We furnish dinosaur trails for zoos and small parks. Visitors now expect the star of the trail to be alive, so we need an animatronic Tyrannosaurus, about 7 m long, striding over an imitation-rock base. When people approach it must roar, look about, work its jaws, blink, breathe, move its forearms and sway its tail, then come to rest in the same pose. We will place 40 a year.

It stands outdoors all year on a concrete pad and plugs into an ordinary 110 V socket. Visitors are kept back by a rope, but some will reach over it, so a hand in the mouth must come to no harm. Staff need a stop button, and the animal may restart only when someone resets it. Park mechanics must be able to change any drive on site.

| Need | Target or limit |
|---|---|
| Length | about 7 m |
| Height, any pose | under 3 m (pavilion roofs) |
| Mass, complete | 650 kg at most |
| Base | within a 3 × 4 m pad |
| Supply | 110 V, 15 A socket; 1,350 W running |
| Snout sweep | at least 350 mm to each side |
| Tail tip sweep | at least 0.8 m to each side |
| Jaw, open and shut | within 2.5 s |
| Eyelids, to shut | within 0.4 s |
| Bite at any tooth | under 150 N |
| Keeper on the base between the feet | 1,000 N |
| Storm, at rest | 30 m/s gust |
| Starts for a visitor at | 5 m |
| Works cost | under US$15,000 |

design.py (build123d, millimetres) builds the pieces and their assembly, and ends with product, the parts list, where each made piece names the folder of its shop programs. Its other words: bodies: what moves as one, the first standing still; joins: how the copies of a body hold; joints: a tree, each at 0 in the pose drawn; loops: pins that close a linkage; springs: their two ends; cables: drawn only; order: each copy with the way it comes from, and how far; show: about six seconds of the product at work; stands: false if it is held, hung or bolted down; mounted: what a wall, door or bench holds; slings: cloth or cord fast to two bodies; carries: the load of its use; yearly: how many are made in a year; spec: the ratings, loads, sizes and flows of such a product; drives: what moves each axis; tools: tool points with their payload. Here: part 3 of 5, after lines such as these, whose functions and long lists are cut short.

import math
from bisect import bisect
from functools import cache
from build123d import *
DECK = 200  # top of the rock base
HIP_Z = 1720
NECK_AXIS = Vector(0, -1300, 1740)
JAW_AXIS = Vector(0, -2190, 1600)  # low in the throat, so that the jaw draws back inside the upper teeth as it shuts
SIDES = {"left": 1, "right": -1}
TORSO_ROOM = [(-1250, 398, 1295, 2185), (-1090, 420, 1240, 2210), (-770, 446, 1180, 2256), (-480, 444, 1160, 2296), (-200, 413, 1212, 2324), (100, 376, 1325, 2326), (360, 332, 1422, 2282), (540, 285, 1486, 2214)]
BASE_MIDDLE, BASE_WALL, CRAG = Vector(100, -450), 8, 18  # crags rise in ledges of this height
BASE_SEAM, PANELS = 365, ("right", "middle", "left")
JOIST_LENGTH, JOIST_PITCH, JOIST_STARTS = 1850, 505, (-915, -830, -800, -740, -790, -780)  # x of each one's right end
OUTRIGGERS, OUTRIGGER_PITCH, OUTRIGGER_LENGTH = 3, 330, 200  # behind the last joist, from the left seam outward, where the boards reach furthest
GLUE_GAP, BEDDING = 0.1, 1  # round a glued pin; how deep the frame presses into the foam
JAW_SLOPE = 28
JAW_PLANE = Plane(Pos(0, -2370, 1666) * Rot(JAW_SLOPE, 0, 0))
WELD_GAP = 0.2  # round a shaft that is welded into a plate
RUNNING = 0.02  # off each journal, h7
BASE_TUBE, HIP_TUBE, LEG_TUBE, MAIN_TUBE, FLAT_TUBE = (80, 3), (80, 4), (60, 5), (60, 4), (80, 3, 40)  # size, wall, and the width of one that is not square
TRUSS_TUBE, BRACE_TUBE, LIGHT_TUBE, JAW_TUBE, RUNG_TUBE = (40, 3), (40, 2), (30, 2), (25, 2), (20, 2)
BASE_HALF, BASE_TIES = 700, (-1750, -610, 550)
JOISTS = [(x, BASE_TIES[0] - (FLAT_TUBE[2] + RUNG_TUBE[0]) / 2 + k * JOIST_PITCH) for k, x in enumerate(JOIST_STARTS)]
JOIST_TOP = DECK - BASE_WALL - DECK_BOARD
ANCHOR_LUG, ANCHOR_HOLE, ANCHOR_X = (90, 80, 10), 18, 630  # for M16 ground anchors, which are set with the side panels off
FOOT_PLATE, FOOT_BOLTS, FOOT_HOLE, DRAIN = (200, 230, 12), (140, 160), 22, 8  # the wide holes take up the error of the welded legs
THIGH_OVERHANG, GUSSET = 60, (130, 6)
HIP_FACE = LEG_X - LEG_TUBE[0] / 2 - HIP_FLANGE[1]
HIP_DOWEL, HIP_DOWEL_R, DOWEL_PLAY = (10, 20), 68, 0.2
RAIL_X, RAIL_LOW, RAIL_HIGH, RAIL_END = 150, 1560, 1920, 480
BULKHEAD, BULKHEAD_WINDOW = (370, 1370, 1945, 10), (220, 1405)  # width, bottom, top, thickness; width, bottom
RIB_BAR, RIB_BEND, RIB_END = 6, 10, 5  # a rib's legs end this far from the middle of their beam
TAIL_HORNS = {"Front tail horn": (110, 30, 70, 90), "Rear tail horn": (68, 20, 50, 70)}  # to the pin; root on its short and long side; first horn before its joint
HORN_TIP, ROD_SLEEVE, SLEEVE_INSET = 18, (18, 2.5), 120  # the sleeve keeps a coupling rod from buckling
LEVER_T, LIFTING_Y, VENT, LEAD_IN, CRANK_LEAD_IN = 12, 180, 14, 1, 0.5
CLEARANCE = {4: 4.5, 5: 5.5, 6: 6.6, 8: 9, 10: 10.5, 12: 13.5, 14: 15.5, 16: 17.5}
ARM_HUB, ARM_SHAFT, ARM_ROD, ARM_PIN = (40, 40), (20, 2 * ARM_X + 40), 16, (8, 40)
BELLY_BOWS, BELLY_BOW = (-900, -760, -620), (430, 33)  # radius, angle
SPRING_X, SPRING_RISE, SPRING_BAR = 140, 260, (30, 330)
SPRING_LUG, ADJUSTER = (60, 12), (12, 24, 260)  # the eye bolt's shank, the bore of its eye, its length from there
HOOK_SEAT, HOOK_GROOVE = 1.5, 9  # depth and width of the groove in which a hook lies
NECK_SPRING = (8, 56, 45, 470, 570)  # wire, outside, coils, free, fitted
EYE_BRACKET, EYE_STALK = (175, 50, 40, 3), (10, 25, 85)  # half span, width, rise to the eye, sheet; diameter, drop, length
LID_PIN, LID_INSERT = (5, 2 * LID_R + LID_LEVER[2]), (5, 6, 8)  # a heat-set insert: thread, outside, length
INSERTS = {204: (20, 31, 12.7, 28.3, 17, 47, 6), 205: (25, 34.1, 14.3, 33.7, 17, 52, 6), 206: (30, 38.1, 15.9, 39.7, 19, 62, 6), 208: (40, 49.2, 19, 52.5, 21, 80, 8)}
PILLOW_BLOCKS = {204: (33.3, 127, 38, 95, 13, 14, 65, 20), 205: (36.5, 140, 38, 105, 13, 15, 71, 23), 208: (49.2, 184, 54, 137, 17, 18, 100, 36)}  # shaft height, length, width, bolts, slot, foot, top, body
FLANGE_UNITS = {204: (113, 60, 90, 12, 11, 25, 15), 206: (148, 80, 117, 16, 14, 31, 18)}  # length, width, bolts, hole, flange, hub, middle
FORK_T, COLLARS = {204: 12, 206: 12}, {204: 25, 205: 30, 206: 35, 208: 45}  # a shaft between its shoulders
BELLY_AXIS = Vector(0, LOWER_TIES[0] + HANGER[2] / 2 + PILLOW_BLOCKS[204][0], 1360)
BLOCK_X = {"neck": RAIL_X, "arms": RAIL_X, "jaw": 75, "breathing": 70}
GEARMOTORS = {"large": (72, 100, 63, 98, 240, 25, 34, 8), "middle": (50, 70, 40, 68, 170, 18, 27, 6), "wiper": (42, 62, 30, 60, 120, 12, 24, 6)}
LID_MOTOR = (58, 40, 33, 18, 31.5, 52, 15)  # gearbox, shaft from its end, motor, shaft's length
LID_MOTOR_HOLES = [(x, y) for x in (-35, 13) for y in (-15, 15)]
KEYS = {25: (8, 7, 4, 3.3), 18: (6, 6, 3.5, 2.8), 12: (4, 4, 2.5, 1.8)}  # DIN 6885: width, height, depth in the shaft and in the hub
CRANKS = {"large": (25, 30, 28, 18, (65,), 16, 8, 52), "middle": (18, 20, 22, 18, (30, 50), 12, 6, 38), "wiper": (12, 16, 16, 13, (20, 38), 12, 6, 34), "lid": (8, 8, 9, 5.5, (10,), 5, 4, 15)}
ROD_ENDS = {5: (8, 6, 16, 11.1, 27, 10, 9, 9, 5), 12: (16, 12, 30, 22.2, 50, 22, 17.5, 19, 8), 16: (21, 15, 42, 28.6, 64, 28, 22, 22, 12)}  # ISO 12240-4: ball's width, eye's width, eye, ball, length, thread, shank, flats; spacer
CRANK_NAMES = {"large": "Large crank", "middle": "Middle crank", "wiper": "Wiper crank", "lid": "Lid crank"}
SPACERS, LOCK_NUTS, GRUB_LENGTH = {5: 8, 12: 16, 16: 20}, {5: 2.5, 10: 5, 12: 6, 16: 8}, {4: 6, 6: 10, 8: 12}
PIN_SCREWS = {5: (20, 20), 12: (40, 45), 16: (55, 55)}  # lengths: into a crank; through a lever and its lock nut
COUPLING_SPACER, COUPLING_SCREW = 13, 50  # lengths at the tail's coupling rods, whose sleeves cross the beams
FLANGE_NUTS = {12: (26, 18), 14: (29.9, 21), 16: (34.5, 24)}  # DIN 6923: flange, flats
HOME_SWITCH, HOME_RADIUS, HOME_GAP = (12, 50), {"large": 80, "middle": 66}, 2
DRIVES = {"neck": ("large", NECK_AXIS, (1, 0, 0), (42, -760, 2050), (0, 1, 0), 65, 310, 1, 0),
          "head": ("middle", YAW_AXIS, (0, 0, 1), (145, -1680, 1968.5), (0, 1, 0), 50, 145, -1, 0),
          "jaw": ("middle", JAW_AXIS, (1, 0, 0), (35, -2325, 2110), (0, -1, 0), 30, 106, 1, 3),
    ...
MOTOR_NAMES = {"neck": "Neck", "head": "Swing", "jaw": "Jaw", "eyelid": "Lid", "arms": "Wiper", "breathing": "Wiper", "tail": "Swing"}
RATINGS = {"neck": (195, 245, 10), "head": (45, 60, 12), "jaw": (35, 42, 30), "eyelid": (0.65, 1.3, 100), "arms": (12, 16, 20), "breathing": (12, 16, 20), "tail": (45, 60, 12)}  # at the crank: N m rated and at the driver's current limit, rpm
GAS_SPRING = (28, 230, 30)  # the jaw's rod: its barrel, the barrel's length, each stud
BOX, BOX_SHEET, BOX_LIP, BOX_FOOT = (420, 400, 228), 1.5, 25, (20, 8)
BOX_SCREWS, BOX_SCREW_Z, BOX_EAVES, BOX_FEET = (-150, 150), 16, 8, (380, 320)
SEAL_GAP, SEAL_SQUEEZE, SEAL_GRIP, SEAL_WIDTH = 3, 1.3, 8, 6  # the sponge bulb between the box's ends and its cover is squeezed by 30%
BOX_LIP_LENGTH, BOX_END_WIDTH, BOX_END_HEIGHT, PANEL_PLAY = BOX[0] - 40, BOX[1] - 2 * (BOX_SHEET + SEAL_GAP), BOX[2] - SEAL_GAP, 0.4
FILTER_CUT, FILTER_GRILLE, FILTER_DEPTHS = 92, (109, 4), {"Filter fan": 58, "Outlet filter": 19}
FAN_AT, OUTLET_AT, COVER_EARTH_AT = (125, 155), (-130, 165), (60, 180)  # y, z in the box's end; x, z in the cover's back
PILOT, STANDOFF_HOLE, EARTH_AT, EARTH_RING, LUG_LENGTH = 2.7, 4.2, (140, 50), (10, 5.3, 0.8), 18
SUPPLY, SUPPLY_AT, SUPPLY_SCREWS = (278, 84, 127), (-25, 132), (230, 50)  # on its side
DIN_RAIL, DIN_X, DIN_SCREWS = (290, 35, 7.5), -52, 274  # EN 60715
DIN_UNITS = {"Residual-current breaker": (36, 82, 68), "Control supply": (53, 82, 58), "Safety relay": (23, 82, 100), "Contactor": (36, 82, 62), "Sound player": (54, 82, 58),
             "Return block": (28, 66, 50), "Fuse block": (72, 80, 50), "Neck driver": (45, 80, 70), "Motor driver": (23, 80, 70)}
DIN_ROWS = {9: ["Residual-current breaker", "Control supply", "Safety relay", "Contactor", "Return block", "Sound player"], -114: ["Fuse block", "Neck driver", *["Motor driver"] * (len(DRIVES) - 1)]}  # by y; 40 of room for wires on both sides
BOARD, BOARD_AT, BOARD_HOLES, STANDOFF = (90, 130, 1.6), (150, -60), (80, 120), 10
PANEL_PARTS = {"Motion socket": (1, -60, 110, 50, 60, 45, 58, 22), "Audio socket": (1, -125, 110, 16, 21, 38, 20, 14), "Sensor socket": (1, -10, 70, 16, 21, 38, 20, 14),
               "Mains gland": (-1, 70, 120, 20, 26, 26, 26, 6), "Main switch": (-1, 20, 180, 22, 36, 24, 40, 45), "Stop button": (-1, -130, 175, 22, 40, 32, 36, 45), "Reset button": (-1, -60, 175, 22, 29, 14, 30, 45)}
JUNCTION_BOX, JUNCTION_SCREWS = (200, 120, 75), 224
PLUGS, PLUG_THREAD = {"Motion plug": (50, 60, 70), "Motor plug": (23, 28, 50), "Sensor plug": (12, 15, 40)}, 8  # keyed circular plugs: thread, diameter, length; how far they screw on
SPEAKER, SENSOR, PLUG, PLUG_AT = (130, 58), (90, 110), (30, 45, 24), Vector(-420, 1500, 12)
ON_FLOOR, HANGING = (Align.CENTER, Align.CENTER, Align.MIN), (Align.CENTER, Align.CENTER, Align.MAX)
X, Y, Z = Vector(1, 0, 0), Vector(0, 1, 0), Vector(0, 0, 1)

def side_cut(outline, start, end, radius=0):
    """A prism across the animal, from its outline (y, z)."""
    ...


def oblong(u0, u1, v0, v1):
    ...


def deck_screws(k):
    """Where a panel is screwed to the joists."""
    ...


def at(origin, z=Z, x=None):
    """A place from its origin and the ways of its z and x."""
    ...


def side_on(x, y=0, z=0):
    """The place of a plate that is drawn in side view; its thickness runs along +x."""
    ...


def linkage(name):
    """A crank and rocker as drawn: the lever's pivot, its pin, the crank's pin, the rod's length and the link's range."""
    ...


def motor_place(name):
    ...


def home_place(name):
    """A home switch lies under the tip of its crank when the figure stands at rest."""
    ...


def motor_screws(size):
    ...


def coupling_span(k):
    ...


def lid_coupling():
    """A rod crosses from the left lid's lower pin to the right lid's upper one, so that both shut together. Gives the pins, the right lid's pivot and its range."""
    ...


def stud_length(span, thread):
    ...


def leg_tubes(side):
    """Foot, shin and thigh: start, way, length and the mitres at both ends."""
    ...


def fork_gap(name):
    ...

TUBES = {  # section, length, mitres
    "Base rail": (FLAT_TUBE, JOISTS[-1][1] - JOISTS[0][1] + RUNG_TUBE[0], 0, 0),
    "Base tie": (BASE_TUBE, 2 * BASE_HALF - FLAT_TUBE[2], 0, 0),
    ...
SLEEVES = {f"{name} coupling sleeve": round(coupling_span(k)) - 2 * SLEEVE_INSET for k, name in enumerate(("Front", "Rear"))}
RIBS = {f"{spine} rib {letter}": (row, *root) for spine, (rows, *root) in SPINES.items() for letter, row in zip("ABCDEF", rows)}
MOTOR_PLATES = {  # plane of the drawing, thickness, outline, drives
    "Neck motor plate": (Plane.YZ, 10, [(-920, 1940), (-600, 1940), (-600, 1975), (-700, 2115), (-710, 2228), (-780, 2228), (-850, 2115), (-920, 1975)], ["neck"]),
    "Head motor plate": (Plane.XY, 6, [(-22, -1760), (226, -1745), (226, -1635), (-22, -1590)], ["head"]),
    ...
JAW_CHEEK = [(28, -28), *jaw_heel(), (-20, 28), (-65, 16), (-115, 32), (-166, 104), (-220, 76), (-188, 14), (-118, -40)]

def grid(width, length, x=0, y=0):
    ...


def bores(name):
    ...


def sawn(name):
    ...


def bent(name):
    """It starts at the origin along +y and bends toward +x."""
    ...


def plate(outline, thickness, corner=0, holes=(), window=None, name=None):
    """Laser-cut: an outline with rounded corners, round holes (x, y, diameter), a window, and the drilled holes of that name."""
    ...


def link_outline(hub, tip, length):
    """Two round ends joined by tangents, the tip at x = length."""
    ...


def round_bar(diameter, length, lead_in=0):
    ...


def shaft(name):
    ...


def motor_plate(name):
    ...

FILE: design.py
def make_jaw_cheek():
    tube = JAW_PLANE.origin - JAW_AXIS
    with BuildSketch() as seat:
        with Locations((tube.Y, tube.Z)):
            RectangleRounded(JAW_TUBE[0] + 2 * WELD_GAP, JAW_TUBE[0] + 2 * WELD_GAP, 3, rotation=JAW_SLOPE)
    return plate(JAW_CHEEK, LEVER_T, 14, [(0, 0, COLLARS[205] + 2 * WELD_GAP)], seat.sketch, "Jaw cheek")


def belly_floor(y):
    a, b = next(pair for pair in zip(TORSO_ROOM, TORSO_ROOM[1:]) if pair[1][0] > y)
    return a[2] + (b[2] - a[2]) * (y - a[0]) / (b[0] - a[0]) - BEDDING


def make_belly_keel():
    """The breathing lever, with a foot on each bow of the panel."""
    end, outline = DRIVES["breathing"][6] + 18, [(-22, -22)]
    for y in BELLY_BOWS:
        u, v = y - BELLY_AXIS.Y, belly_floor(y) + RIB_BAR + 0.1 - BELLY_AXIS.Z
        outline += [(u - 14, -18), (u - 8, v), (u + 8, v), (u + 14, -18)]
    return plate(outline + [(end, 2), (end, 42), (-22, 22)], LEVER_T, 4, [(0, 0, COLLARS[204] + 2 * WELD_GAP)], name="Belly keel")


def lever(name, drive, bore):
    with BuildPart() as arm:
        extrude(link_outline(bore / 2 + 12, 18, DRIVES[drive][6]), amount=LEVER_T, dir=Z)
        Hole(bore / 2 + WELD_GAP)
        add(bores(name), mode=Mode.SUBTRACT)
    return arm.part


def make_head_lever():
    return lever("Head lever", "head", COLLARS[206])


def make_tail_lever():
    return lever("Tail lever", "tail", COLLARS[206])


def make_arm_lever():
    return lever("Arm lever", "arms", ARM_SHAFT[0])


def make_arm_shaft():
    """Bright bar, h9: it fits its bearings and hubs as sold."""
    with BuildPart() as bar:
        add(round_bar(*ARM_SHAFT, LEAD_IN))
        add(bores("Arm shaft"), mode=Mode.SUBTRACT)
    return bar.part


def tail_horn(name):
    reach, short, long, _ = TAIL_HORNS[name]
    return plate([(0, -short), (reach + HORN_TIP, -HORN_TIP), (reach + HORN_TIP, HORN_TIP), (0, long)], LEVER_T, 4, name=name)


def make_front_tail_horn():
    return tail_horn("Front tail horn")


def make_rear_tail_horn():
    return tail_horn("Rear tail horn")


def sleeve(outside, wall, length):
    with BuildPart() as tube:
        Cylinder(outside / 2, length, align=ON_FLOOR)
        Hole(outside / 2 - wall)
    return tube.part


def make_front_coupling_sleeve():
    return sleeve(*ROD_SLEEVE, SLEEVES["Front coupling sleeve"])


def make_rear_coupling_sleeve():
    return sleeve(*ROD_SLEEVE, SLEEVES["Rear coupling sleeve"])


def make_spring_lug():
    rise = NECK_AXIS.Z + SPRING_RISE - RAIL_HIGH - TRUSS_TUBE[0] / 2
    return plate(oblong(-SPRING_LUG[0] / 2, SPRING_LUG[0] / 2, 0, rise + 22), SPRING_LUG[1], 4, [(0, rise, CLEARANCE[12])])


def make_spring_gusset():
    rise = NECK_AXIS.Z + SPRING_RISE - RAIL_HIGH - TRUSS_TUBE[0] / 2 + 15
    return plate([(0, 0), (rise, 0), (rise, 10), (10, rise), (0, rise)], GUSSET[1])


def make_lifting_eye():
    return plate([(-55, 0), (55, 0), (28, 80), (-28, 80)], 12, 10, [(0, 44, 36)])


def make_spring_bar():
    with BuildPart() as bar:
        add(round_bar(*SPRING_BAR, LEAD_IN))
        with BuildSketch(Plane.XZ):
            with Locations([(SPRING_BAR[0] / 2, SPRING_BAR[1] / 2 + way * SPRING_X) for way in (-1, 1)]):
                Rectangle(2 * HOOK_SEAT, HOOK_GROOVE)
        revolve(axis=Axis.Z, mode=Mode.SUBTRACT)
    return bar.part


def make_arm_hub():
    with BuildPart() as hub:
        Box(ARM_HUB[0], ARM_HUB[0], ARM_HUB[1], align=ON_FLOOR)
        add(bores("Arm hub"), mode=Mode.SUBTRACT)
    return hub.part


def channel(width, height, length, sheet):
    """A U of sheet that stands on z = 0, bent about y with an inside radius of one thickness."""
    with BuildPart() as bent_sheet:
        with BuildSketch(Plane.XZ):
            with Locations((0, height)):
                RectangleRounded(width, 2 * height, 2 * sheet)
                RectangleRounded(width - 2 * sheet, 2 * (height - sheet), sheet, mode=Mode.SUBTRACT)
            Rectangle(width + 2, 2 * height, mode=Mode.INTERSECT)
        extrude(amount=length / 2, both=True)
    return bent_sheet.part


def make_eye_bracket():
    half, width, rise, sheet = EYE_BRACKET
    with BuildPart() as bracket:
        add(channel(2 * half, rise, width, sheet))
        add(bores("Eye bracket"), mode=Mode.SUBTRACT)
    return bracket.part


def make_lid_pin():
    return round_bar(*LID_PIN, LEAD_IN)


def crank_blank(size):
    """The pins lie toward -x, the keyway toward +x."""
    bore, thickness, hub, tip, throws, pin, *_ = CRANKS[size]
    with BuildPart() as blank:
        extrude(link_outline(hub, tip, -throws[-1]), amount=thickness, dir=Z)
        with Locations((0, 0, thickness)):
            CounterSinkHole(bore / 2, bore / 2 + CRANK_LEAD_IN, counter_sink_angle=90)
        with Locations(Rot(180, 0, 0)):
            CounterSinkHole(bore / 2, bore / 2 + CRANK_LEAD_IN, counter_sink_angle=90)
        with Locations(*[(-throw, 0) for throw in throws]):
            Hole(pin / 2)
    return blank.part


def crank(size):
    bore, thickness = CRANKS[size][:2]
    with BuildPart() as arm:
        add(crank_blank(size))
        if bore in KEYS:
            Box(bore / 2 + KEYS[bore][3], KEYS[bore][0], thickness, align=(Align.MIN, Align.CENTER, Align.MIN), mode=Mode.SUBTRACT)
        add(bores(CRANK_NAMES[size]), mode=Mode.SUBTRACT)
    return arm.part


def spacer(thread, length=None):
    return sleeve(SPACERS[thread], (SPACERS[thread] - thread - 0.5) / 2, length or ROD_ENDS[thread][8])


def make_neck_spring():
    wire, outside, _, _, fitted = NECK_SPRING
    radius = (outside - wire) / 2
    with BuildPart() as coil:
        with BuildSketch(Plane.XY.offset(radius)):
            with Locations((radius, 0)):
                Circle(wire / 2)
        revolve(axis=Axis((0, 0, radius), Y), revolution_arc=270)
        with BuildSketch(Plane.YZ):
            with Locations((0, 2 * radius)):
                Circle(wire / 2)
        extrude(amount=radius)
        mirror(about=Plane.XY.offset(fitted / 2))
        with BuildSketch(Plane.XY.offset(2 * radius - wire / 4)):
            Circle(outside / 2)
            Circle(outside / 2 - wire, mode=Mode.SUBTRACT)
        extrude(amount=fitted - 4 * radius + wire / 2)
        Box(2 * outside, 2 * outside, fitted, align=ON_FLOOR, mode=Mode.INTERSECT)
    return coil.part


# ================================================================ control box
def tray_holes():
    """In the floor: x, y, diameter."""
    return ([(x, y, CLEARANCE[4]) for x, y in grid(*SUPPLY_SCREWS, *SUPPLY_AT)] + [(x, y, STANDOFF_HOLE) for x, y in grid(*BOARD_HOLES, *BOARD_AT)]
            + [(DIN_X + way * DIN_SCREWS / 2, y, PILOT) for y in DIN_ROWS for way in (-1, 1)] + [(*EARTH_AT, CLEARANCE[5])])


def make_control_tray():
    """The slits at the four corners of its floor face down and drain the box."""
    length, width, _ = BOX
    with BuildPart() as tray:
        add(channel(length, BOX_END_HEIGHT, BOX_END_WIDTH, BOX_SHEET))
        add(channel(width - 2 * BOX_SHEET, BOX_LIP, BOX_LIP_LENGTH, BOX_SHEET).rotate(Axis.Z, 90))
        for x, y, diameter in tray_holes():
            with Locations((x, y)):
                Hole(diameter / 2)
        with Locations(*[at((x, 0, BOX_SCREW_Z), Y) for x in BOX_SCREWS]):
            Hole(PILOT / 2)
        for end, y, z, thread, *_ in PANEL_PARTS.values():
            with Locations(side_on(end * length / 2, y, z)):
                Cylinder((thread + PANEL_PLAY) / 2, 10, mode=Mode.SUBTRACT)
        with Locations(side_on(length / 2, *FAN_AT)):
            Box(FILTER_CUT, FILTER_CUT, 10, mode=Mode.SUBTRACT)
    return tray.part


def make_control_cover():
    """Drawn on its back."""
    length, width, height = BOX
    with BuildPart() as cover:
        add(channel(width, height, length + 2 * BOX_EAVES, BOX_SHEET))
        with Locations(*[side_on(0, y, height + BOX_SHEET - BOX_SCREW_Z) for y in BOX_SCREWS]):
            Hole(CLEARANCE[4] / 2)
        with Locations(side_on(width / 2, OUTLET_AT[0], height + BOX_SHEET - OUTLET_AT[1])):
            Box(FILTER_CUT, FILTER_CUT, 10, mode=Mode.SUBTRACT)
        with Locations(side_on(width / 2, COVER_EARTH_AT[0], height + BOX_SHEET - COVER_EARTH_AT[1])):
            Cylinder(CLEARANCE[5] / 2, 10, mode=Mode.SUBTRACT)
    return cover.part


def make_sequencer_board():
    with BuildPart() as board:
        Box(*BOARD, align=ON_FLOOR)
        with GridLocations(*BOARD_HOLES, 2, 2):
            Hole(1.6)
    return board.part


# ================================================================ bought parts
def hexagon(flats, start, end):
    with BuildPart() as prism:
        with BuildSketch(Plane.XY.offset(start)):
            RegularPolygon(flats / 2, 6, major_radius=False)
        extrude(amount=end - start)
    return prism.part


def cap_screw(thread, length):
    head, key = {3: (5.5, 2.5), 4: (7, 3), 5: (8.5, 4), 6: (10, 5), 8: (13, 6), 12: (18, 10), 16: (24, 14)}[thread]
    with BuildPart() as screw:
        Cylinder(head / 2, thread, align=ON_FLOOR)
        Cylinder(thread / 2, length, align=HANGING)
        add(hexagon(key, 0.45 * thread, thread), mode=Mode.SUBTRACT)
    return screw.part


def flange_bolt(thread, length):
    flange, flats, height = {10: (22.3, 15, 9.2), 14: (30.5, 18, 12.8), 16: (35, 21, 14.4)}[thread]
    with BuildPart() as bolt:
        Cylinder(flange / 2, 2, align=ON_FLOOR)
        Cylinder(thread / 2, length, align=HANGING)
        add(hexagon(flats, 0, height))
    return bolt.part


def set_screw(thread, length):
    with BuildPart() as screw:
        Cylinder(thread / 2, length, align=HANGING)
        add(hexagon(thread / 2, -0.4 * thread, 0), mode=Mode.SUBTRACT)
    return screw.part


def tapping_screw(diameter, length, head, height):
    with BuildPart() as screw:
        Cylinder(head / 2, height, align=ON_FLOOR)
        Cylinder(diameter / 2, length, align=HANGING)
    return screw.part


def make_tapping_screw():
    return tapping_screw(3.5, 9.5, 6.6, 2.9)


def make_deck_screw():
    return tapping_screw(4.8, 19, 9.1, 4)


def make_hip_dowel():
    return slotted_pin(*HIP_DOWEL)


def make_rail_plug():
    size, wall, width = FLAT_TUBE
    with BuildPart() as cap:
        with BuildSketch():
            RectangleRounded(size, width, 1.5 * wall)
        extrude(amount=5)
        with BuildSketch():
            RectangleRounded(size - 2 * wall, width - 2 * wall, 0.5 * wall)
        extrude(amount=-15)
    return cap.part


def lock_nut(thread):
    with BuildPart() as nut:
        add(hexagon({5: 8, 10: 16, 12: 18, 16: 24}[thread], 0, LOCK_NUTS[thread]))
        Hole(thread / 2)
    return nut.part


def flange_nut(thread):
    flange, flats = FLANGE_NUTS[thread]
    with BuildPart() as nut:
        Cylinder(flange / 2, 2, align=ON_FLOOR)
        add(hexagon(flats, 0, thread))
        Hole(thread / 2)
    return nut.part


def make_spring_adjuster():
    shank, bore, length = ADJUSTER
    collar = bore / 2 + 2
    with BuildPart() as bolt:
        with Locations((0, 0, collar)):
            Cylinder(0.75 * shank, shank + 2, align=ON_FLOOR)
            Cylinder(shank / 2, length - collar, align=ON_FLOOR)
        with Locations(Rot(0, 90, 0)):
            Torus((bore + shank) / 2, shank / 2)
    return bolt.part


def insert_seat(insert):
    """The room of an insert's inner ring and seals in its housing."""
    _, _, _, rim, width, seat, _ = INSERTS[insert]
    with BuildPart() as bore:
        Cylinder(rim / 2 + 0.05, 100)
        with Locations((0, 0, width / 2 + 25), (0, 0, -width / 2 - 25)):
            Cylinder(0.45 * seat, 50)
    return bore.part


def pillow_block(insert):
    """With the insert's outer ring; the shaft runs along z, the foot lies toward -y."""
    height, length, width, bolts, slot, foot, top, body = PILLOW_BLOCKS[insert]
    with BuildPart() as housing:
        with BuildSketch(Plane.XZ.offset(height)):
            RectangleRounded(length, width, 0.3 * width)
            with GridLocations(bolts, 0, 2, 1):
                SlotOverall(slot + 4, slot, mode=Mode.SUBTRACT)
        extrude(amount=-foot)
        Cylinder(top - height, body, arc_size=180, align=(Align.CENTER, Align.MIN, Align.CENTER))
        Box(2 * (top - height), height - foot, body, align=(Align.CENTER, Align.MAX, Align.CENTER))
        with Locations(at((0, 0, 0), (1, 1.2, 0))):  # grease nipple
            Cylinder(3, top - height + 7, align=ON_FLOOR)
        add(insert_seat(insert), mode=Mode.SUBTRACT)
    return housing.part


def flange_unit(insert):
    """With the insert's outer ring, whose middle is the origin; the bolts lie on x."""
    length, width, bolts, hole, flange, hub, middle = FLANGE_UNITS[insert]
    with BuildPart() as housing:
        for way in (1, -1):
            extrude(link_outline(width / 2, (length - bolts) / 2, way * bolts / 2).moved(Pos(0, 0, -middle)), amount=flange, dir=Z)
        with Locations((0, 0, -middle)):
            Cylinder(width / 2 - 2, hub, align=ON_FLOOR)
        with GridLocations(bolts, 0, 2, 1):
            Hole(hole / 2)
        add(insert_seat(insert), mode=Mode.SUBTRACT)
    return housing.part


def inner_ring(insert):
    bore, length, short, rim, _, _, grub = INSERTS[insert]
    with BuildPart() as ring:
        with Locations((0, 0, -short)):
            Cylinder(rim / 2, length, align=ON_FLOOR)
        Hole(bore / 2)
        with Locations(side_on(0, 0, length - short - grub + 1)):
            Cylinder(grub / 2, rim, align=ON_FLOOR, mode=Mode.SUBTRACT)
    return ring.part

def motor_socket(size):
    """On the end of the motor: the plug that fits, and its seat."""
    if size == "lid":
        length, _, depth, end, _, can_length, _ = LID_MOTOR
        return "Sensor plug", at((end - length - can_length - 8, 0, -depth / 2), -X)
    half, depth, worm, _, length, *_ = GEARMOTORS[size]
    return "Motor plug", at((-half - length, -worm, -depth / 2), -X)


def junction_socket(floor=0):
    return at((50, JUNCTION_BOX[1] / 2, floor + JUNCTION_BOX[2] / 2), Y)


def spigot(plug_name, seat):
    return round_bar(PLUGS[plug_name][0], PLUG_THREAD).moved(seat)


def plug(name):
    size, diameter, length = PLUGS[name]
    with BuildPart() as shell:
        Cylinder(diameter / 2, length, align=ON_FLOOR)
        chamfer(shell.edges().group_by(Axis.Z)[-1], diameter / 5)
        Cylinder(size / 2, PLUG_THREAD, align=ON_FLOOR, mode=Mode.SUBTRACT)
    return shell.part


def gearmotor(size):
    """The gearbox's face lies on z = 0, the motor toward -x."""
    half, depth, worm, can, length, output, _, screw = GEARMOTORS[size]
    with BuildPart() as case:
        with BuildSketch():
            RectangleRounded(2 * half, 2 * half, 0.3 * half)
        extrude(amount=-depth)
        with Locations(at((0.8 * half, -worm, -depth / 2), -X)):
            Cylinder(0.3 * depth, 2 * half, align=ON_FLOOR)  # the worm's housing
            with Locations((0, 0, 1.8 * half + 4)):
                Cylinder(can / 2, length - 4, align=ON_FLOOR)
        add(spigot(*motor_socket(size)))
        Cylinder(output / 2 + 2.55, depth - 10, align=HANGING, mode=Mode.SUBTRACT)
        with Locations(*motor_screws(size)[1]):
            Cylinder(screw / 2, 2 * screw + 2, align=HANGING, mode=Mode.SUBTRACT)
    return case.part


def output_shaft(size):
    bore, thickness, *_, face = CRANKS[size]
    width, _, sunk, _ = KEYS[bore]
    with BuildPart() as bar:
        with Locations((0, 0, face - thickness)):
            Cylinder(bore / 2 + 2.5, face - thickness + GEARMOTORS[size][1] - 10, align=HANGING)
            Cylinder((bore - RUNNING) / 2, thickness, align=ON_FLOOR)
        with Locations((bore / 2 - sunk, 0, face - thickness + 1)):
            Box(bore, width, thickness - 2, align=(Align.MIN, Align.CENTER, Align.MIN), mode=Mode.SUBTRACT)
    return bar.part


def key(size):
    bore, thickness = CRANKS[size][:2]
    with BuildPart() as bar:
        Box(KEYS[bore][1], KEYS[bore][0], thickness - 2, align=(Align.MIN, Align.CENTER, Align.MIN))
    return bar.part


def make_lid_gearmotor():
    length, width, depth, end, can, can_length, _ = LID_MOTOR
    with BuildPart() as case:
        with Locations((end - length / 2, 0)):
            Box(length, width, depth, align=HANGING)
        fillet(case.edges().filter_by(Axis.Z), 3)
        with Locations(at((end - length, 0, -depth / 2), -X)):
            Cylinder(can / 2, can_length + 8, align=ON_FLOOR)
        add(spigot(*motor_socket("lid")))
        Hole(CRANKS["lid"][0] / 2 + 0.05)
        with Locations(*LID_MOTOR_HOLES):
            Cylinder(2, 6, align=HANGING, mode=Mode.SUBTRACT)
    return case.part


def make_lid_output_shaft():
    depth, out, diameter = LID_MOTOR[2], LID_MOTOR[6], CRANKS["lid"][0]
    with BuildPart() as bar:
        with Locations((0, 0, out)):
            Cylinder((diameter - RUNNING) / 2, out + depth, align=HANGING)
            with Locations((0, diameter - 1)):
                Box(diameter, diameter, 12, align=HANGING, mode=Mode.SUBTRACT)
    return bar.part


def rod_end(thread):
    """The ball's bore runs along z, the shank along +x."""
    _, width, eye, ball, length, depth, shank, flats, _ = ROD_ENDS[thread]
    with BuildPart() as body:
        Cylinder(eye / 2, width)
        with Locations(at((length, 0, 0), -X, Y)):
            Cylinder(shank / 2, length - (ball + eye) / 4, align=ON_FLOOR)
            add(hexagon(flats + 0.01, 0, thread / 2))
            Cylinder(thread / 2, depth, align=ON_FLOOR, mode=Mode.SUBTRACT)
        Sphere(ball / 2 + 0.03, mode=Mode.SUBTRACT)
    return body.part


def rod_ball(thread):
    with BuildPart() as ball:
        Sphere(ROD_ENDS[thread][3] / 2)
        Box(50, 50, ROD_ENDS[thread][0], mode=Mode.INTERSECT)
        Hole(thread / 2 + 0.01)
    return ball.part


def make_eye_stalk():
    return studding(EYE_STALK[0], EYE_STALK[2])


def make_arm_pin():
    return slotted_pin(*ARM_PIN)


def slotted_pin(diameter, length):
    """ISO 8752, as it sits in its hole."""
    with BuildPart() as pin:
        add(round_bar(diameter, length, diameter / 10))
        Hole(0.3 * diameter)
        Box(diameter, diameter / 10, length, align=(Align.MIN, Align.CENTER, Align.MIN), mode=Mode.SUBTRACT)
    return pin.part


def make_home_switch():
    return round_bar(*HOME_SWITCH)


def make_junction_box():
    with BuildPart() as box:
        Box(*JUNCTION_BOX, align=ON_FLOOR)
        fillet(box.edges().filter_by(Axis.Z), 6)
        add(spigot("Motion plug", junction_socket()))
        Box(JUNCTION_SCREWS + 16, 30, 4, align=ON_FLOOR)
        with GridLocations(JUNCTION_SCREWS, 0, 2, 1):
            Hole(CLEARANCE[4] / 2)
    return box.part


def make_power_supply():
    with BuildPart() as supply:
        Box(*SUPPLY, align=ON_FLOOR)
        with GridLocations(*SUPPLY_SCREWS, 2, 2):
            Cylinder(2, 6, align=ON_FLOOR, mode=Mode.SUBTRACT)
    return supply.part


def make_din_rail():
    length, width, height = DIN_RAIL
    half = [(13.5, 0), (13.5, height - 1), (width / 2, height - 1), (width / 2, height), (12.5, height), (12.5, 1)]
    with BuildPart() as rail:
        add(side_cut(half + [(-y, z) for y, z in half[::-1]], -length / 2, length / 2))
        with GridLocations(DIN_SCREWS, 0, 2, 1):
            Hole(2)
    return rail.part


def din_unit(name):
    """Its back lies on the rail at z = 0, and its catches reach round the rail's edges."""
    width, length, height = DIN_UNITS[name]
    edge = DIN_RAIL[1] / 2
    half = [(edge, 0), (edge, -1), (edge - 0.6, -1), (edge + 1, -4), (length / 2, -4), (length / 2, 0.65 * height), (22, 0.65 * height), (22, height)]
    return side_cut(half + [(-y, z) for y, z in half[::-1]], -width / 2, width / 2)


def panel_part(name):
    *_, thread, head, out, _, inside = PANEL_PARTS[name]
    with BuildPart() as part:
        Cylinder(head / 2, out, align=ON_FLOOR)
        chamfer(part.edges().group_by(Axis.Z)[-1], 2)
        Cylinder(thread / 2, inside + BOX_SHEET, align=HANGING)
        if "gland" in name:
            Hole(5)
    return part.part


def panel_back(name):
    *_, thread, _, _, outside, inside = PANEL_PARTS[name]
    with BuildPart() as back:
        Cylinder(outside / 2, inside, align=ON_FLOOR)
        Hole(thread / 2)
    return back.part


def filter_unit(name):
    """A louvred grille on z = 0; two barbs catch behind the sheet."""
    body, (grille, proud) = FILTER_CUT / 2 - 0.2, FILTER_GRILLE
    half = [(body, 0), (body, -BOX_SHEET), (body + 0.8, -BOX_SHEET), (body, -BOX_SHEET - 5), (body, -FILTER_DEPTHS[name])]
    with BuildPart() as case:
        Box(grille, grille, proud, align=ON_FLOOR)
        with Locations((0, 0, proud)), GridLocations(0, 12, 1, 8):
            Box(FILTER_CUT, 6, proud, mode=Mode.SUBTRACT)
        add(side_cut(half + [(-y, z) for y, z in half[::-1]], -body, body))
    return case.part


def make_filter_fan():
    return filter_unit("Filter fan")


def make_outlet_filter():
    return filter_unit("Outlet filter")


def make_end_seal():
    """It rides on the edge of an end of the tray."""
    def end_wall(grow, thickness):
        return side_cut(oblong(-BOX_END_WIDTH / 2 - grow, BOX_END_WIDTH / 2 + grow, 2 * BOX_SHEET, BOX_END_HEIGHT + grow), -thickness / 2, thickness / 2)

    with BuildPart() as seal:
        add(end_wall(SEAL_GAP + SEAL_SQUEEZE, SEAL_WIDTH))
        add([end_wall(-SEAL_GRIP, SEAL_WIDTH), end_wall(0, BOX_SHEET)], mode=Mode.SUBTRACT)
    return seal.part


def make_earth_stud():
    return cap_screw(5, 12)


def make_earth_lock_washer():
    outside, bore, thickness = EARTH_RING
    with BuildPart() as washer:
        Cylinder(outside / 2, thickness, align=ON_FLOOR)
        Hole(bore / 2)
    return washer.part


def make_earth_lug():
    outside, bore, thickness = EARTH_RING
    with BuildPart() as lug:
        extrude(link_outline(outside / 2, 2.5, LUG_LENGTH), amount=thickness, dir=Z)
        Hole(bore / 2)
    return lug.part


def make_standoff():
    with BuildPart() as post:
        Cylinder(STANDOFF_HOLE / 2, STANDOFF, align=ON_FLOOR)
        Hole(1.5)
    return post.part


def make_lid_insert():
    size, outside, length = LID_INSERT
    with BuildPart() as insert:
        Cylinder(outside / 2, length, align=HANGING)
        Hole(size / 2)
    return insert.part


def make_rubber_foot():
    with BuildPart() as foot:
        Cylinder(BOX_FOOT[0] / 2, BOX_FOOT[1], align=HANGING)
    return foot.part


def make_loudspeaker():
    radius, depth = SPEAKER[0] / 2, SPEAKER[1]
    with BuildPart() as speaker:
        with BuildSketch(Plane.XZ):
            Polygon((radius - 8, 0), (radius, 0), (radius, 5), (32, depth - 24), (38, depth - 24), (38, depth), (0, depth), (0, 24), (18, 24), align=None)
        revolve(axis=Axis.Z)
    return speaker.part


def make_infrared_sensor():
    radius, height = SENSOR[0] / 2, SENSOR[1]
    with BuildPart() as mushroom:
        with BuildSketch(Plane.XZ):
            Polygon((0, 0), (radius, 0), (radius, 8), (22, 14), (22, height - 30), (radius, height - 30), (radius - 8, height - 12), (16, height), (0, height), align=None)
        revolve(axis=Axis.Z)
    return mushroom.part


def make_mains_plug():
    """NEMA 5-15; the cord enters at the origin."""
    with BuildPart() as body:
        Box(*PLUG, align=(Align.CENTER, Align.MIN, Align.CENTER))
        fillet(body.edges().filter_by(Axis.Y), 6)
        with Locations((-6.35, PLUG[1], 4), (6.35, PLUG[1], 4)):
            Box(1.5, 32, 6.4)
        with Locations(at((0, PLUG[1], -7.9), Y)):
            Cylinder(2.4, 42)
    return body.part


def studding(thread, length):
    with BuildPart() as rod:
        Cylinder(thread / 2, length, align=HANGING)
    return rod.part


def make_jaw_rod():
    """A gas traction spring, 900 N, limits the bite. It works the jaw closed up on its own stop, and draws out only when something lies in the mouth:
    95 N m at the hinge less the jaw's 50 leaves 45 N at the front teeth, 90 N at the rear ones."""
    (size, length), (barrel, barrel_length, stud) = STUDS["Jaw rod"], GAS_SPRING
    with BuildPart() as spring:
        Cylinder(size / 2, length, align=HANGING)
        with Locations((0, 0, -stud)):
            Cylinder(barrel / 2, barrel_length, align=HANGING)
    return spring.part


STUDS = {**{f"{name.capitalize()} rod": (CRANKS[drive[0]][5], stud_length(linkage(name)[3], CRANKS[drive[0]][5])) for name, drive in DRIVES.items()},
         **{f"{name} coupling rod": (12, stud_length(coupling_span(k), 12)) for k, name in enumerate(("Front", "Rear"))},
         "Lid coupling rod": (5, stud_length((lid_coupling()[1] - lid_coupling()[0]).length, 5))}


# ================================================================ the pieces that differ only in their sizes
def make_base_rail():
    return sawn("Base rail")


def make_base_tie():
    return sawn("Base tie")


def make_front_base_tie():
    return sawn("Front base tie")


def make_deck_joist():
    return sawn("Deck joist")


def make_deck_outrigger():
    return sawn("Deck outrigger")


def make_deck_post():
    return sawn("Deck post")


def make_junction_tie():
    return sawn("Junction tie")


def make_left_foot_tube():
    return sawn("Left foot tube")


def make_left_shin_tube():
    return sawn("Left shin tube")


def make_left_thigh_tube():
    return sawn("Left thigh tube")


def make_right_foot_tube():
    return sawn("Right foot tube")


def make_right_shin_tube():
    return sawn("Right shin tube")


def make_right_thigh_tube():
    return sawn("Right thigh tube")


def make_hip_beam():
    return sawn("Hip beam")


def make_upper_hip_post():
    return sawn("Upper hip post")


def make_lower_hip_post():
    return sawn("Lower hip post")


def make_torso_rail():
    return sawn("Torso rail")


def make_torso_post():
    return sawn("Torso post")


def make_torso_diagonal():
    return sawn("Torso diagonal")


def make_torso_tie():
    return sawn("Torso tie")


def make_fork_post():
    return sawn("Fork post")


def make_cable_rung():
    return sawn("Cable rung")


def make_neck_beam():
    return sawn("Neck beam")


def make_skull_beam():
    return sawn("Skull beam")


def make_snout_beam():
    return sawn("Snout beam")


def make_jaw_post():
    return sawn("Jaw post")


def make_jaw_cross_tube():
    return sawn("Jaw cross tube")


def make_tail_root_beam():
    return sawn("Tail root beam")


def make_tail_middle_beam():
    return sawn("Tail middle beam")


def make_tail_tip_beam():
    return sawn("Tail tip beam")


def make_torso_rib_a():
    return bent("Torso rib A")


def make_torso_rib_b():
    return bent("Torso rib B")


def make_torso_rib_c():
    return bent("Torso rib C")


def make_torso_rib_d():
    return bent("Torso rib D")


def make_torso_rib_e():
    return bent("Torso rib E")


def make_torso_rib_f():
    return bent("Torso rib F")


def make_belly_bow():
    return bent("Belly bow")


def make_neck_rib_a():
    return bent("Neck rib A")


def make_neck_rib_b():
    return bent("Neck rib B")


def make_snout_rib_a():
    return bent("Snout rib A")


def make_snout_rib_b():
    return bent("Snout rib B")


def make_snout_rib_c():
    return bent("Snout rib C")


def make_jaw_bow():
    return bent("Jaw bow")


def make_tail_root_rib_a():
    return bent("Tail root rib A")


def make_tail_root_rib_b():
    return bent("Tail root rib B")


def make_tail_root_rib_c():
    return bent("Tail root rib C")


def make_tail_middle_rib_a():
    return bent("Tail middle rib A")


def make_tail_middle_rib_b():
    return bent("Tail middle rib B")


def make_tail_middle_rib_c():
    return bent("Tail middle rib C")


def make_tail_tip_rib_a():
    return bent("Tail tip rib A")


def make_tail_tip_rib_b():
    return bent("Tail tip rib B")


def make_arm_rod():
    return bent("Arm rod")


def make_belly_shaft():
    return shaft("Belly shaft")


def make_neck_shaft():
    return shaft("Neck shaft")


def make_large_spindle():
    return shaft("Large spindle")


def make_jaw_shaft():
    return shaft("Jaw shaft")


def make_middle_spindle():
    return shaft("Middle spindle")


def make_small_spindle():
    return shaft("Small spindle")


def make_tail_motor_plate():
    return motor_plate("Tail motor plate")


def make_chest_motor_plate():
    return motor_plate("Chest motor plate")


def make_neck_motor_plate():
    return motor_plate("Neck motor plate")


def make_head_motor_plate():
    return motor_plate("Head motor plate")


def make_jaw_motor_plate():
    return motor_plate("Jaw motor plate")


def make_lid_motor_plate():
    return motor_plate("Lid motor plate")


def make_wiper_crank():
    return crank("wiper")


def make_large_crank():
    return crank("large")


def make_middle_crank():
    return crank("middle")


def make_lid_crank():
    return crank("lid")


def make_spacer_m12():
    return spacer(12)


def make_coupling_spacer():
    return spacer(12, COUPLING_SPACER)


def make_spacer_m16():
    return spacer(16)


def make_spacer_m5():
    return spacer(5)


def make_arms_rod():
    return studding(*STUDS["Arms rod"])


def make_breathing_rod():
    return studding(*STUDS["Breathing rod"])


def make_neck_rod():
    return studding(*STUDS["Neck rod"])


def make_head_rod():
    return studding(*STUDS["Head rod"])


def make_eyelid_rod():
    return studding(*STUDS["Eyelid rod"])


def make_lid_coupling_rod():
    return studding(*STUDS["Lid coupling rod"])


def make_tail_rod():
    return studding(*STUDS["Tail rod"])


def make_front_coupling_rod():
    return studding(*STUDS["Front coupling rod"])


def make_rear_coupling_rod():
    return studding(*STUDS["Rear coupling rod"])


def make_screw_m3x6():
    return cap_screw(3, 6)


def make_screw_m4x6():
    return cap_screw(4, 6)


def make_screw_m4x8():
    return cap_screw(4, 8)


def make_screw_m4x10():
    return cap_screw(4, 10)


def make_screw_m5x20():
    return cap_screw(5, 20)


def make_screw_m6x16():
    return cap_screw(6, 16)


def make_screw_m6x20():
    return cap_screw(6, 20)


def make_screw_m8x25():
    return cap_screw(8, 25)


def make_screw_m12x25():
    return cap_screw(12, 25)


def make_screw_m12x40():
    return cap_screw(12, 40)


def make_screw_m12x45():
    return cap_screw(12, 45)


def make_screw_m12x50():
    return cap_screw(12, COUPLING_SCREW)


def make_screw_m16x55():
    return cap_screw(16, 55)


def make_set_screw_m4x6():
    return set_screw(4, 6)


def make_set_screw_m6x6():
    return set_screw(6, 6)


def make_set_screw_m6x10():
    return set_screw(6, 10)


def make_set_screw_m8x8():
    return set_screw(8, 8)


def make_set_screw_m8x12():
    return set_screw(8, 12)


def make_flange_bolt_m10x25():
    return flange_bolt(10, 25)


def make_flange_bolt_m14x45():
    return flange_bolt(14, 45)


def make_flange_bolt_m16x45():
    return flange_bolt(16, 45)


def make_flange_nut_m12():
    return flange_nut(12)


def make_flange_nut_m14():
    return flange_nut(14)


def make_flange_nut_m16():
    return flange_nut(16)


def make_switch_nut():
    return lock_nut(HOME_SWITCH[0])


def make_lock_nut_m5():
    return lock_nut(5)


def make_lock_nut_m10():
    return lock_nut(10)


def make_lock_nut_m12():
    return lock_nut(12)


def make_lock_nut_m16():
    return lock_nut(16)


def make_pillow_block_204():
    return pillow_block(204)


def make_flange_unit_204():
    return flange_unit(204)


def make_pillow_block_205():
    return pillow_block(205)


def make_flange_unit_206():
    return flange_unit(206)


def make_pillow_block_208():
    return pillow_block(208)


def make_pillow_block_204_ring():
    return inner_ring(204)


def make_flange_unit_204_ring():
    return inner_ring(204)


def make_pillow_block_205_ring():
    return inner_ring(205)


def make_flange_unit_206_ring():
    return inner_ring(206)


def make_pillow_block_208_ring():
    return inner_ring(208)


def make_rod_end_m5():
    return rod_end(5)


def make_rod_end_m12():
    return rod_end(12)


def make_rod_end_m16():
    return rod_end(16)


def make_rod_end_m5_ball():
    return rod_ball(5)


def make_rod_end_m12_ball():
    return rod_ball(12)


def make_rod_end_m16_ball():
    return rod_ball(16)


def make_wiper_gearmotor():
    return gearmotor("wiper")


def make_neck_gearmotor():
    return gearmotor("large")


def make_swing_gearmotor():
    return gearmotor("middle")


def make_jaw_gearmotor():
    return gearmotor("middle")


def make_wiper_output_shaft():
    return output_shaft("wiper")


def make_neck_output_shaft():
    return output_shaft("large")


def make_swing_output_shaft():
    return output_shaft("middle")


def make_jaw_output_shaft():
    return output_shaft("middle")


def make_wiper_key():
    return key("wiper")


def make_large_key():
    return key("large")


def make_middle_key():
    return key("middle")


def make_residual_current_breaker():
    return din_unit("Residual-current breaker")


def make_contactor():
    return din_unit("Contactor")


def make_control_supply():
    return din_unit("Control supply")


def make_safety_relay():
    return din_unit("Safety relay")


def make_return_block():
    return din_unit("Return block")


def make_fuse_block():
    return din_unit("Fuse block")


def make_neck_driver():
    return din_unit("Neck driver")


def make_motor_driver():
    return din_unit("Motor driver")


def make_motion_plug():
    return plug("Motion plug")


def make_motor_plug():
    return plug("Motor plug")


def make_sensor_plug():
    return plug("Sensor plug")


def make_sound_player():
    return din_unit("Sound player")


def make_motion_socket():
    return panel_part("Motion socket")


def make_audio_socket():
    return panel_part("Audio socket")


def make_sensor_socket():
    return panel_part("Sensor socket")


def make_mains_gland():
    return panel_part("Mains gland")


def make_main_switch():
    return panel_part("Main switch")


def make_stop_button():
    return panel_part("Stop button")


def make_reset_button():
    return panel_part("Reset button")


def make_motion_socket_back():
    return panel_back("Motion socket")


def make_audio_socket_back():
    return panel_back("Audio socket")


def make_sensor_socket_back():
    return panel_back("Sensor socket")


def make_mains_gland_back():
    return panel_back("Mains gland")


def make_main_switch_back():
    return panel_back("Main switch")


def make_stop_button_back():
    return panel_back("Stop button")


def make_reset_button_back():
    return panel_back("Reset button")


# ================================================================ putting it together
PLACES, LEADS, BODIES, JOINS, JOINTS, LOOPS, MOTORS, HUNG_SPRINGS, SLINGS = {}, {}, {"frame": []}, [], [], [], [], [], []
SKIN_BODIES = {"Skull": "head", "Jaw": "jaw", "Neck": "neck", "Torso": "frame", "Belly": "breathing", "Tail root": "tail", "Tail middle": "tail middle", "Tail tip": "tail tip"}
MOTOR_WAYS = {"breathing": [Y * 110, Z * -700], "head": [Z * -80, Y * -85, Z * -700]}  # past the ribs
SWITCH_WAYS = {"neck": [X * 25, Z * 500]}
MOTOR_SCREW_DEPTHS = {4: 4, 6: 10, 8: 15}  # in the gearbox; these, the set screws and the hip bolts get threadlocker
ROD_WAYS = {"head": [X * -40, Y * -250, X * 400], "tail": [Z * -110, Y * 150, X * 500]}


class Bench:
    """Where the figure, or a group of its pieces, is built. It notes each copy's place, body, joins and step."""

    def __init__(self, name, body):
        self.name, self.body, self.steps = name, body, []

    def copy(self, piece, place, body=None, **joins):
        PLACES.setdefault(piece, []).append(place)
        name = f"{piece}-{len(PLACES[piece])}"
        BODIES.setdefault(body or self.body, []).append(name)
        JOINS.extend([name, other, kind] for kind, others in joins.items() for other in ([others] if isinstance(others, str) else others))
        return name

    def step(self, names, way, travel, before=()):
        """before: the moves that bring them there, from the inside out."""
        way = [way * travel, *before] if before else way
        move = {} if way is None else {"path": [list(leg) for leg in way]} if isinstance(way, list) else {"from": list(way), "travel": travel}
        self.steps.append({"put": names, **move})

    def put(self, piece, place, way=None, travel=150, body=None, **joins):
        name = self.copy(piece, place, body, **joins)
        self.step([name], way, travel)
        return name

    def screw(self, piece, places, body=None, travel=50, before=()):
        """Screws, nuts and spacers come along their own axis."""
        names = [self.copy(piece, place, body) for place in places]
        self.step(names, Plane(places[0]).z_dir, travel, before)
        return names

    def take(self, group, way=None, travel=300):
        self.steps.append({"group": group.name, "steps": group.steps})
        self.step(["@" + group.name], way, travel)


def hinge(name, on, point, axis, ends=None):
    JOINTS.append({"name": name, "type": "hinge", "on": on, "moves": name, "at": list(point), "axis": list(axis), **({"range": ends} if ends else {})})


def weld_ribs(bench, spine, left, right=None):
    """Two ribs make a hoop. Gives the left and the right ones."""
    return [[bench.put(name, at((side * (x + RIB_BAR / 2), row[0], top), -Y * side, X * side), X * side, weld=tubes)
             for name, (row, x, top, _) in RIBS.items() if name.startswith(spine)] for side, tubes in ((1, left), (-1, right or left))]


def slide_on_bearing(bench, unit, insert, place, grub_way, fixed, turning):
    """The short end of its inner ring faces the shaft's shoulder, and its grub screw grips the journal."""
    bore, length, short, *_, grub = INSERTS[insert]
    axis = Plane(place).z_dir
    bench.step([bench.copy(f"{unit} {insert}", place, fixed), bench.copy(f"{unit} {insert} ring", at(place.position, axis, grub_way), turning)], axis, 320)
    tip = (bore - RUNNING * (turning != "arms")) / 2
    bench.screw(f"Set screw M{grub}x{grub}", [at(place.position + axis * (length - short - grub + 1) + grub_way * (tip + grub), grub_way)], turning, 15)


def hang_on_blocks(bench, group, insert, axis, up, fixed, way):
    """A link's shaft gets its two pillow blocks, whose feet lie against up; these are bolted to the link before."""
    height, _, _, bolts, _, foot, *_ = PILLOW_BLOCKS[insert]
    centres = [axis + X * side * BLOCK_X[group.body] for side in (1, -1)]
    for side, centre in zip((1, -1), centres):
        slide_on_bearing(group, "Pillow block", insert, at(centre, X * side, up.cross(X * side)), up, fixed, group.body)
    bench.take(group, way)
    for side, centre in zip((1, -1), centres):
        seats = [centre + up.cross(X) * end * bolts / 2 - up * height for end in (1, -1)]
        bench.screw("Flange bolt M14x45" if insert == 208 else "Flange bolt M10x25", [at(seat + up * foot, up) for seat in seats], fixed, 50 if insert == 208 else 45, [X * side * 400])
        if insert == 208:
            bench.screw("Flange nut M14", [at(seat - up * BULKHEAD[3], -up) for seat in seats], fixed, 20)
    hinge(group.body, fixed, axis, X, linkage(group.body)[4])


def weld_fork(bench, name, insert, centre, toward, tube):
    piece = "Large fork plate" if insert == 206 else "Small fork plate"
    for side in (1, -1):
        bench.put(piece, at(centre + Z * side * fork_gap(name) / 2, Z * side, toward.cross(Z * side)), toward, 250, weld=tube)


def hang_in_fork(bench, group, insert, centre, toward, fixed, ends):
    bench.take(group, toward)
    _, _, bolts, _, flange, _, middle = FLANGE_UNITS[insert]
    for side in (1, -1):
        seat = centre + Z * side * (fork_gap(group.body) / 2 + FORK_T[insert])
        slide_on_bearing(bench, "Flange unit", insert, at(seat + Z * side * middle, Z * side, X), (toward + X).normalized(), fixed, group.body)
        for way in (1, -1) * (insert == 206):
            bench.put("Flange nut M14", at(seat + X * way * bolts / 2 - Z * side * FORK_T[insert], -Z * side), X * way, 40, fixed)
        bench.screw("Flange bolt M14x45" if insert == 206 else "Flange bolt M10x25", [at(seat + X * x + Z * side * flange, Z * side) for x in (bolts / 2, -bolts / 2)], fixed)
    hinge(group.body, fixed, centre, Z, ends)


def fit_rod(bench, piece, way, ends, before):
    """Studding with a lock nut and a rod end at each end, and on a long rod a sleeve between two more nuts.
    Each ball is screwed on a spacer to its (body, pin): with threadlocker into a crank or an eyelid, with a lock nut behind a plate."""
    thread, length = STUDS[piece]
    ball, *_, reach, _, _, _, spacer_length = ROD_ENDS[thread]
    spacer_name, screws, tube = f"Spacer M{thread}", PIN_SCREWS[thread], piece.replace("rod", "sleeve")
    if tube in SLEEVES:
        spacer_name, spacer_length, screws = "Coupling spacer", COUPLING_SPACER, (COUPLING_SCREW, COUPLING_SCREW)
    name, centres = piece.lower(), [pin + way * (spacer_length + ball / 2) for _, pin in ends]
    run, middle, rod = (centres[1] - centres[0]).normalized(), (centres[0] + centres[1]) / 2, Bench(name, name)
    rod.put(piece, at(middle + run * length / 2, run))
    if tube in SLEEVES:
        rod.put(tube, at(middle - run * SLEEVES[tube] / 2, run), run, length)
        for out in (run, -run):
            rod.put(f"Lock nut M{thread}", at(middle + out * SLEEVES[tube] / 2, out, way.cross(out)), out, SLEEVE_INSET)
    for (body, pin), centre, inward in zip(ends, centres, (run, -run)):
        rod.put(f"Lock nut M{thread}", at(centre + inward * reach, inward, way.cross(inward)), -inward, 40)
        rod.step([rod.copy(f"Rod end M{thread}", at(centre, way, inward)), rod.copy(f"Rod end M{thread} ball", at(centre, way, inward), body)], -inward, 40)
        bench.screw(spacer_name, [at(pin, way)], body, 20)
    bench.take(rod, [way * 10, *before] if before else way, 25)
    for (body, pin), centre in zip(ends, centres):
        through = thread > 5 and "crank" not in body
        bench.screw(f"Screw M{thread}x{screws[through]}", [at(centre + way * ball / 2, way)], body, screws[through] + 2)
        if through:
            bench.screw(f"Lock nut M{thread}", [at(pin - way * LEVER_T, -way)], body, 12)
    hinge(name, ends[0][0], centres[0], way)
    LOOPS.append({"between": [name, ends[1][0]], "at": list(centres[1]), "axis": list(way)})


def weld_motor_plate(bench, name, way, tubes):
    plane, thickness, _, drives = MOTOR_PLATES[name]
    face = Plane(motor_place(drives[0]))
    low = min(face.origin.dot(plane.z_dir), (face.origin + face.z_dir * thickness).dot(plane.z_dir))
    return bench.put(name, plane.offset(low).location, way, 100, weld=tubes)


def plug_in(bench, piece, lead, seat, body):
    bench.screw(piece, [seat], body, 2 * PLUG_THREAD)
    LEADS[lead] = seat * Pos(0, 0, PLUGS[piece][2])


def fit_drive(bench, name, fixed):
    """Gearmotor, home switch, key, crank and rod of one motion."""
    size, _, way, centre, *_ = DRIVES[name]
    way, centre, place, turning = Vector(way), Vector(centre), motor_place(name), name + " crank"
    bore, thickness, hub, *_, grub, face = CRANKS[size]
    sheet = next(t for _, t, _, drives in MOTOR_PLATES.values() if name in drives)
    _, pin, crank_pin, *_ = linkage(name)
    seat = at(centre - way * thickness, way, centre - crank_pin)
    unit = [bench.copy(f"{MOTOR_NAMES[name]} gearmotor", place, fixed), bench.copy(f"{MOTOR_NAMES[name]} output shaft", seat * Pos(0, 0, thickness - face), turning)]
    bench.step(unit, -way, face + 2, MOTOR_WAYS.get(name))
    screw, pattern = motor_screws(size)
    bench.screw(f"Screw M{screw}x{sheet + MOTOR_SCREW_DEPTHS[screw]}", [place * Pos(x, y, sheet) for x, y in pattern], fixed, 30)
    piece, socket_seat = motor_socket(size)
    plug_in(bench, piece, name, place * socket_seat, fixed)
    if size in HOME_RADIUS:
        switch = home_place(name) * Pos(0, 0, face - thickness - HOME_GAP - HOME_SWITCH[1])
        bench.screw("Home switch", [switch], fixed, 60, SWITCH_WAYS.get(name))
        bench.screw("Switch nut", [home_place(name) * Pos(0, 0, sheet)], fixed, 20, SWITCH_WAYS.get(name))
        plug_in(bench, "Sensor plug", name + " home", switch * at(Z * PLUG_THREAD, -Z), fixed)
    if bore in KEYS:
        bench.put(f"{size.capitalize()} key", seat * Pos(bore / 2 - KEYS[bore][2], 0, 1), Plane(seat).x_dir, 12, turning)
    bench.put(CRANK_NAMES[size], seat, way, thickness + 5, turning)
    tip = (bore - RUNNING) / 2 if bore in KEYS else bore / 2 - 1
    bench.screw(f"Set screw M{grub}x{GRUB_LENGTH[grub]}", [seat * at((0, tip + GRUB_LENGTH[grub], thickness / 2), Y)], turning, hub - 2)
    hinge(turning, fixed, centre, way)
    fit_rod(bench, f"{name.capitalize()} rod", way, [(turning, crank_pin), (name, pin)], ROD_WAYS.get(name))
    rated, peak, rpm = RATINGS[name]
    MOTORS.append({"joint": turning, "by": unit, "rated": rated, "peak": peak, "speed": 6 * rpm})


def weld_base(bench):
    (height, _, width), thickness, half = FLAT_TUBE, FOOT_PLATE[2], RUNG_TUBE[0] / 2
    start, inside = JOISTS[0][1] - half, BASE_HALF - width / 2
    rails = {1: bench.put("Base rail", at((BASE_HALF, start, height / 2), Y, Z))}
    ties = [bench.put("Base tie" if k else "Front base tie", at((-inside, y, height / 2), X, Z), Z, weld=rails[1]) for k, y in enumerate(BASE_TIES)]
    rails[-1] = bench.put("Base rail", at((-BASE_HALF, start, height / 2), Y, Z), -X, weld=ties)
    for tie, y, way in zip(ties, BASE_TIES, (1, 1, -1)):
        for side in rails:
            bench.put("Anchor lug", at((side * ANCHOR_X, y + way * (width if tie == ties[0] else BASE_TUBE[0]) / 2, 0), Z, Y * way), Z, weld=tie)
    for side, tie in (("left", ties[2]), ("right", ties[1])):
        bench.put("Foot plate", Pos(leg_tubes(side)[0][0] - Z * 2 * thickness), Z, weld=tie)
    for x, y in JOISTS:
        posts = [bench.put("Deck post", Pos(side * (inside - half), y), Z, weld=rail) for side, rail in rails.items()]
        joist = bench.put("Deck joist", at((x, y, JOIST_TOP - half), X, Z), Z, weld=posts)
        for place in (x + half, 0, x + JOIST_LENGTH - half):
            bench.put("Deck post", Pos(place, y), -Y, 50, weld=joist)
    for k in range(OUTRIGGERS):
        x, y = BASE_SEAM + k * OUTRIGGER_PITCH, JOISTS[-1][1] + half
        outrigger = bench.put("Deck outrigger", at((x, y, JOIST_TOP - half), Y, Z), Y, weld=joist)
        bench.put("Deck post", Pos(x, y + OUTRIGGER_LENGTH - half), Y, 50, weld=outrigger)
    for side, rail in rails.items():
        for y, way in ((start, -Y), (start + TUBES["Base rail"][1], Y)):
            bench.put("Rail plug", at((side * BASE_HALF, y, height / 2), way, Z), way, 30, press=rail)


def lay_panel(bench, name, way):
    """The rockwork is glued on its board, and the board is screwed to the joists. Gives the rockwork."""
    panel = Bench(name + " panel", "frame")
    rockwork = panel.put(f"Rock base {name}", Pos(), Z, 250, glue=panel.put(f"Deck board {name}", Pos(0, 0, JOIST_TOP)))
    bench.take(panel, way, 900)
    bench.screw("Deck screw", [Pos(x, y, DECK - BASE_WALL) for x, y in deck_screws(PANELS.index(name))], travel=90)
    return rockwork


def weld_leg(side):
    """Gives the group, its foot tube and its inner skin."""
    leg, way, tubes = Bench(side + " leg", "frame"), SIDES[side], leg_tubes(side)
    parts = [leg.put("Sole plate", Pos(tubes[0][0] - Z * FOOT_PLATE[2]))]
    for bone, (start, run, *_) in zip(("foot", "shin", "thigh"), tubes):
        parts.append(leg.put(f"{side.title()} {bone} tube", at(start, run, run.cross(X)), X, weld=parts[-1]))
    leg.put(f"{side.title()} knee gusset", side_on(*(tubes[2][0] - X * GUSSET[1] / 2)), X, weld=parts[2:])
    leg.put("Thigh flange", hip_place(side, 0), -X * way, weld=parts[3])
    return leg, parts[1], leg.put(f"{side.title()} leg inner skin", Pos(), -X * way, 150, glue=parts[1])


def hip_place(side, out):
    return at((SIDES[side] * (HIP_FACE + out), 0, HIP_Z), X * SIDES[side], leg_tubes(side)[2][1])
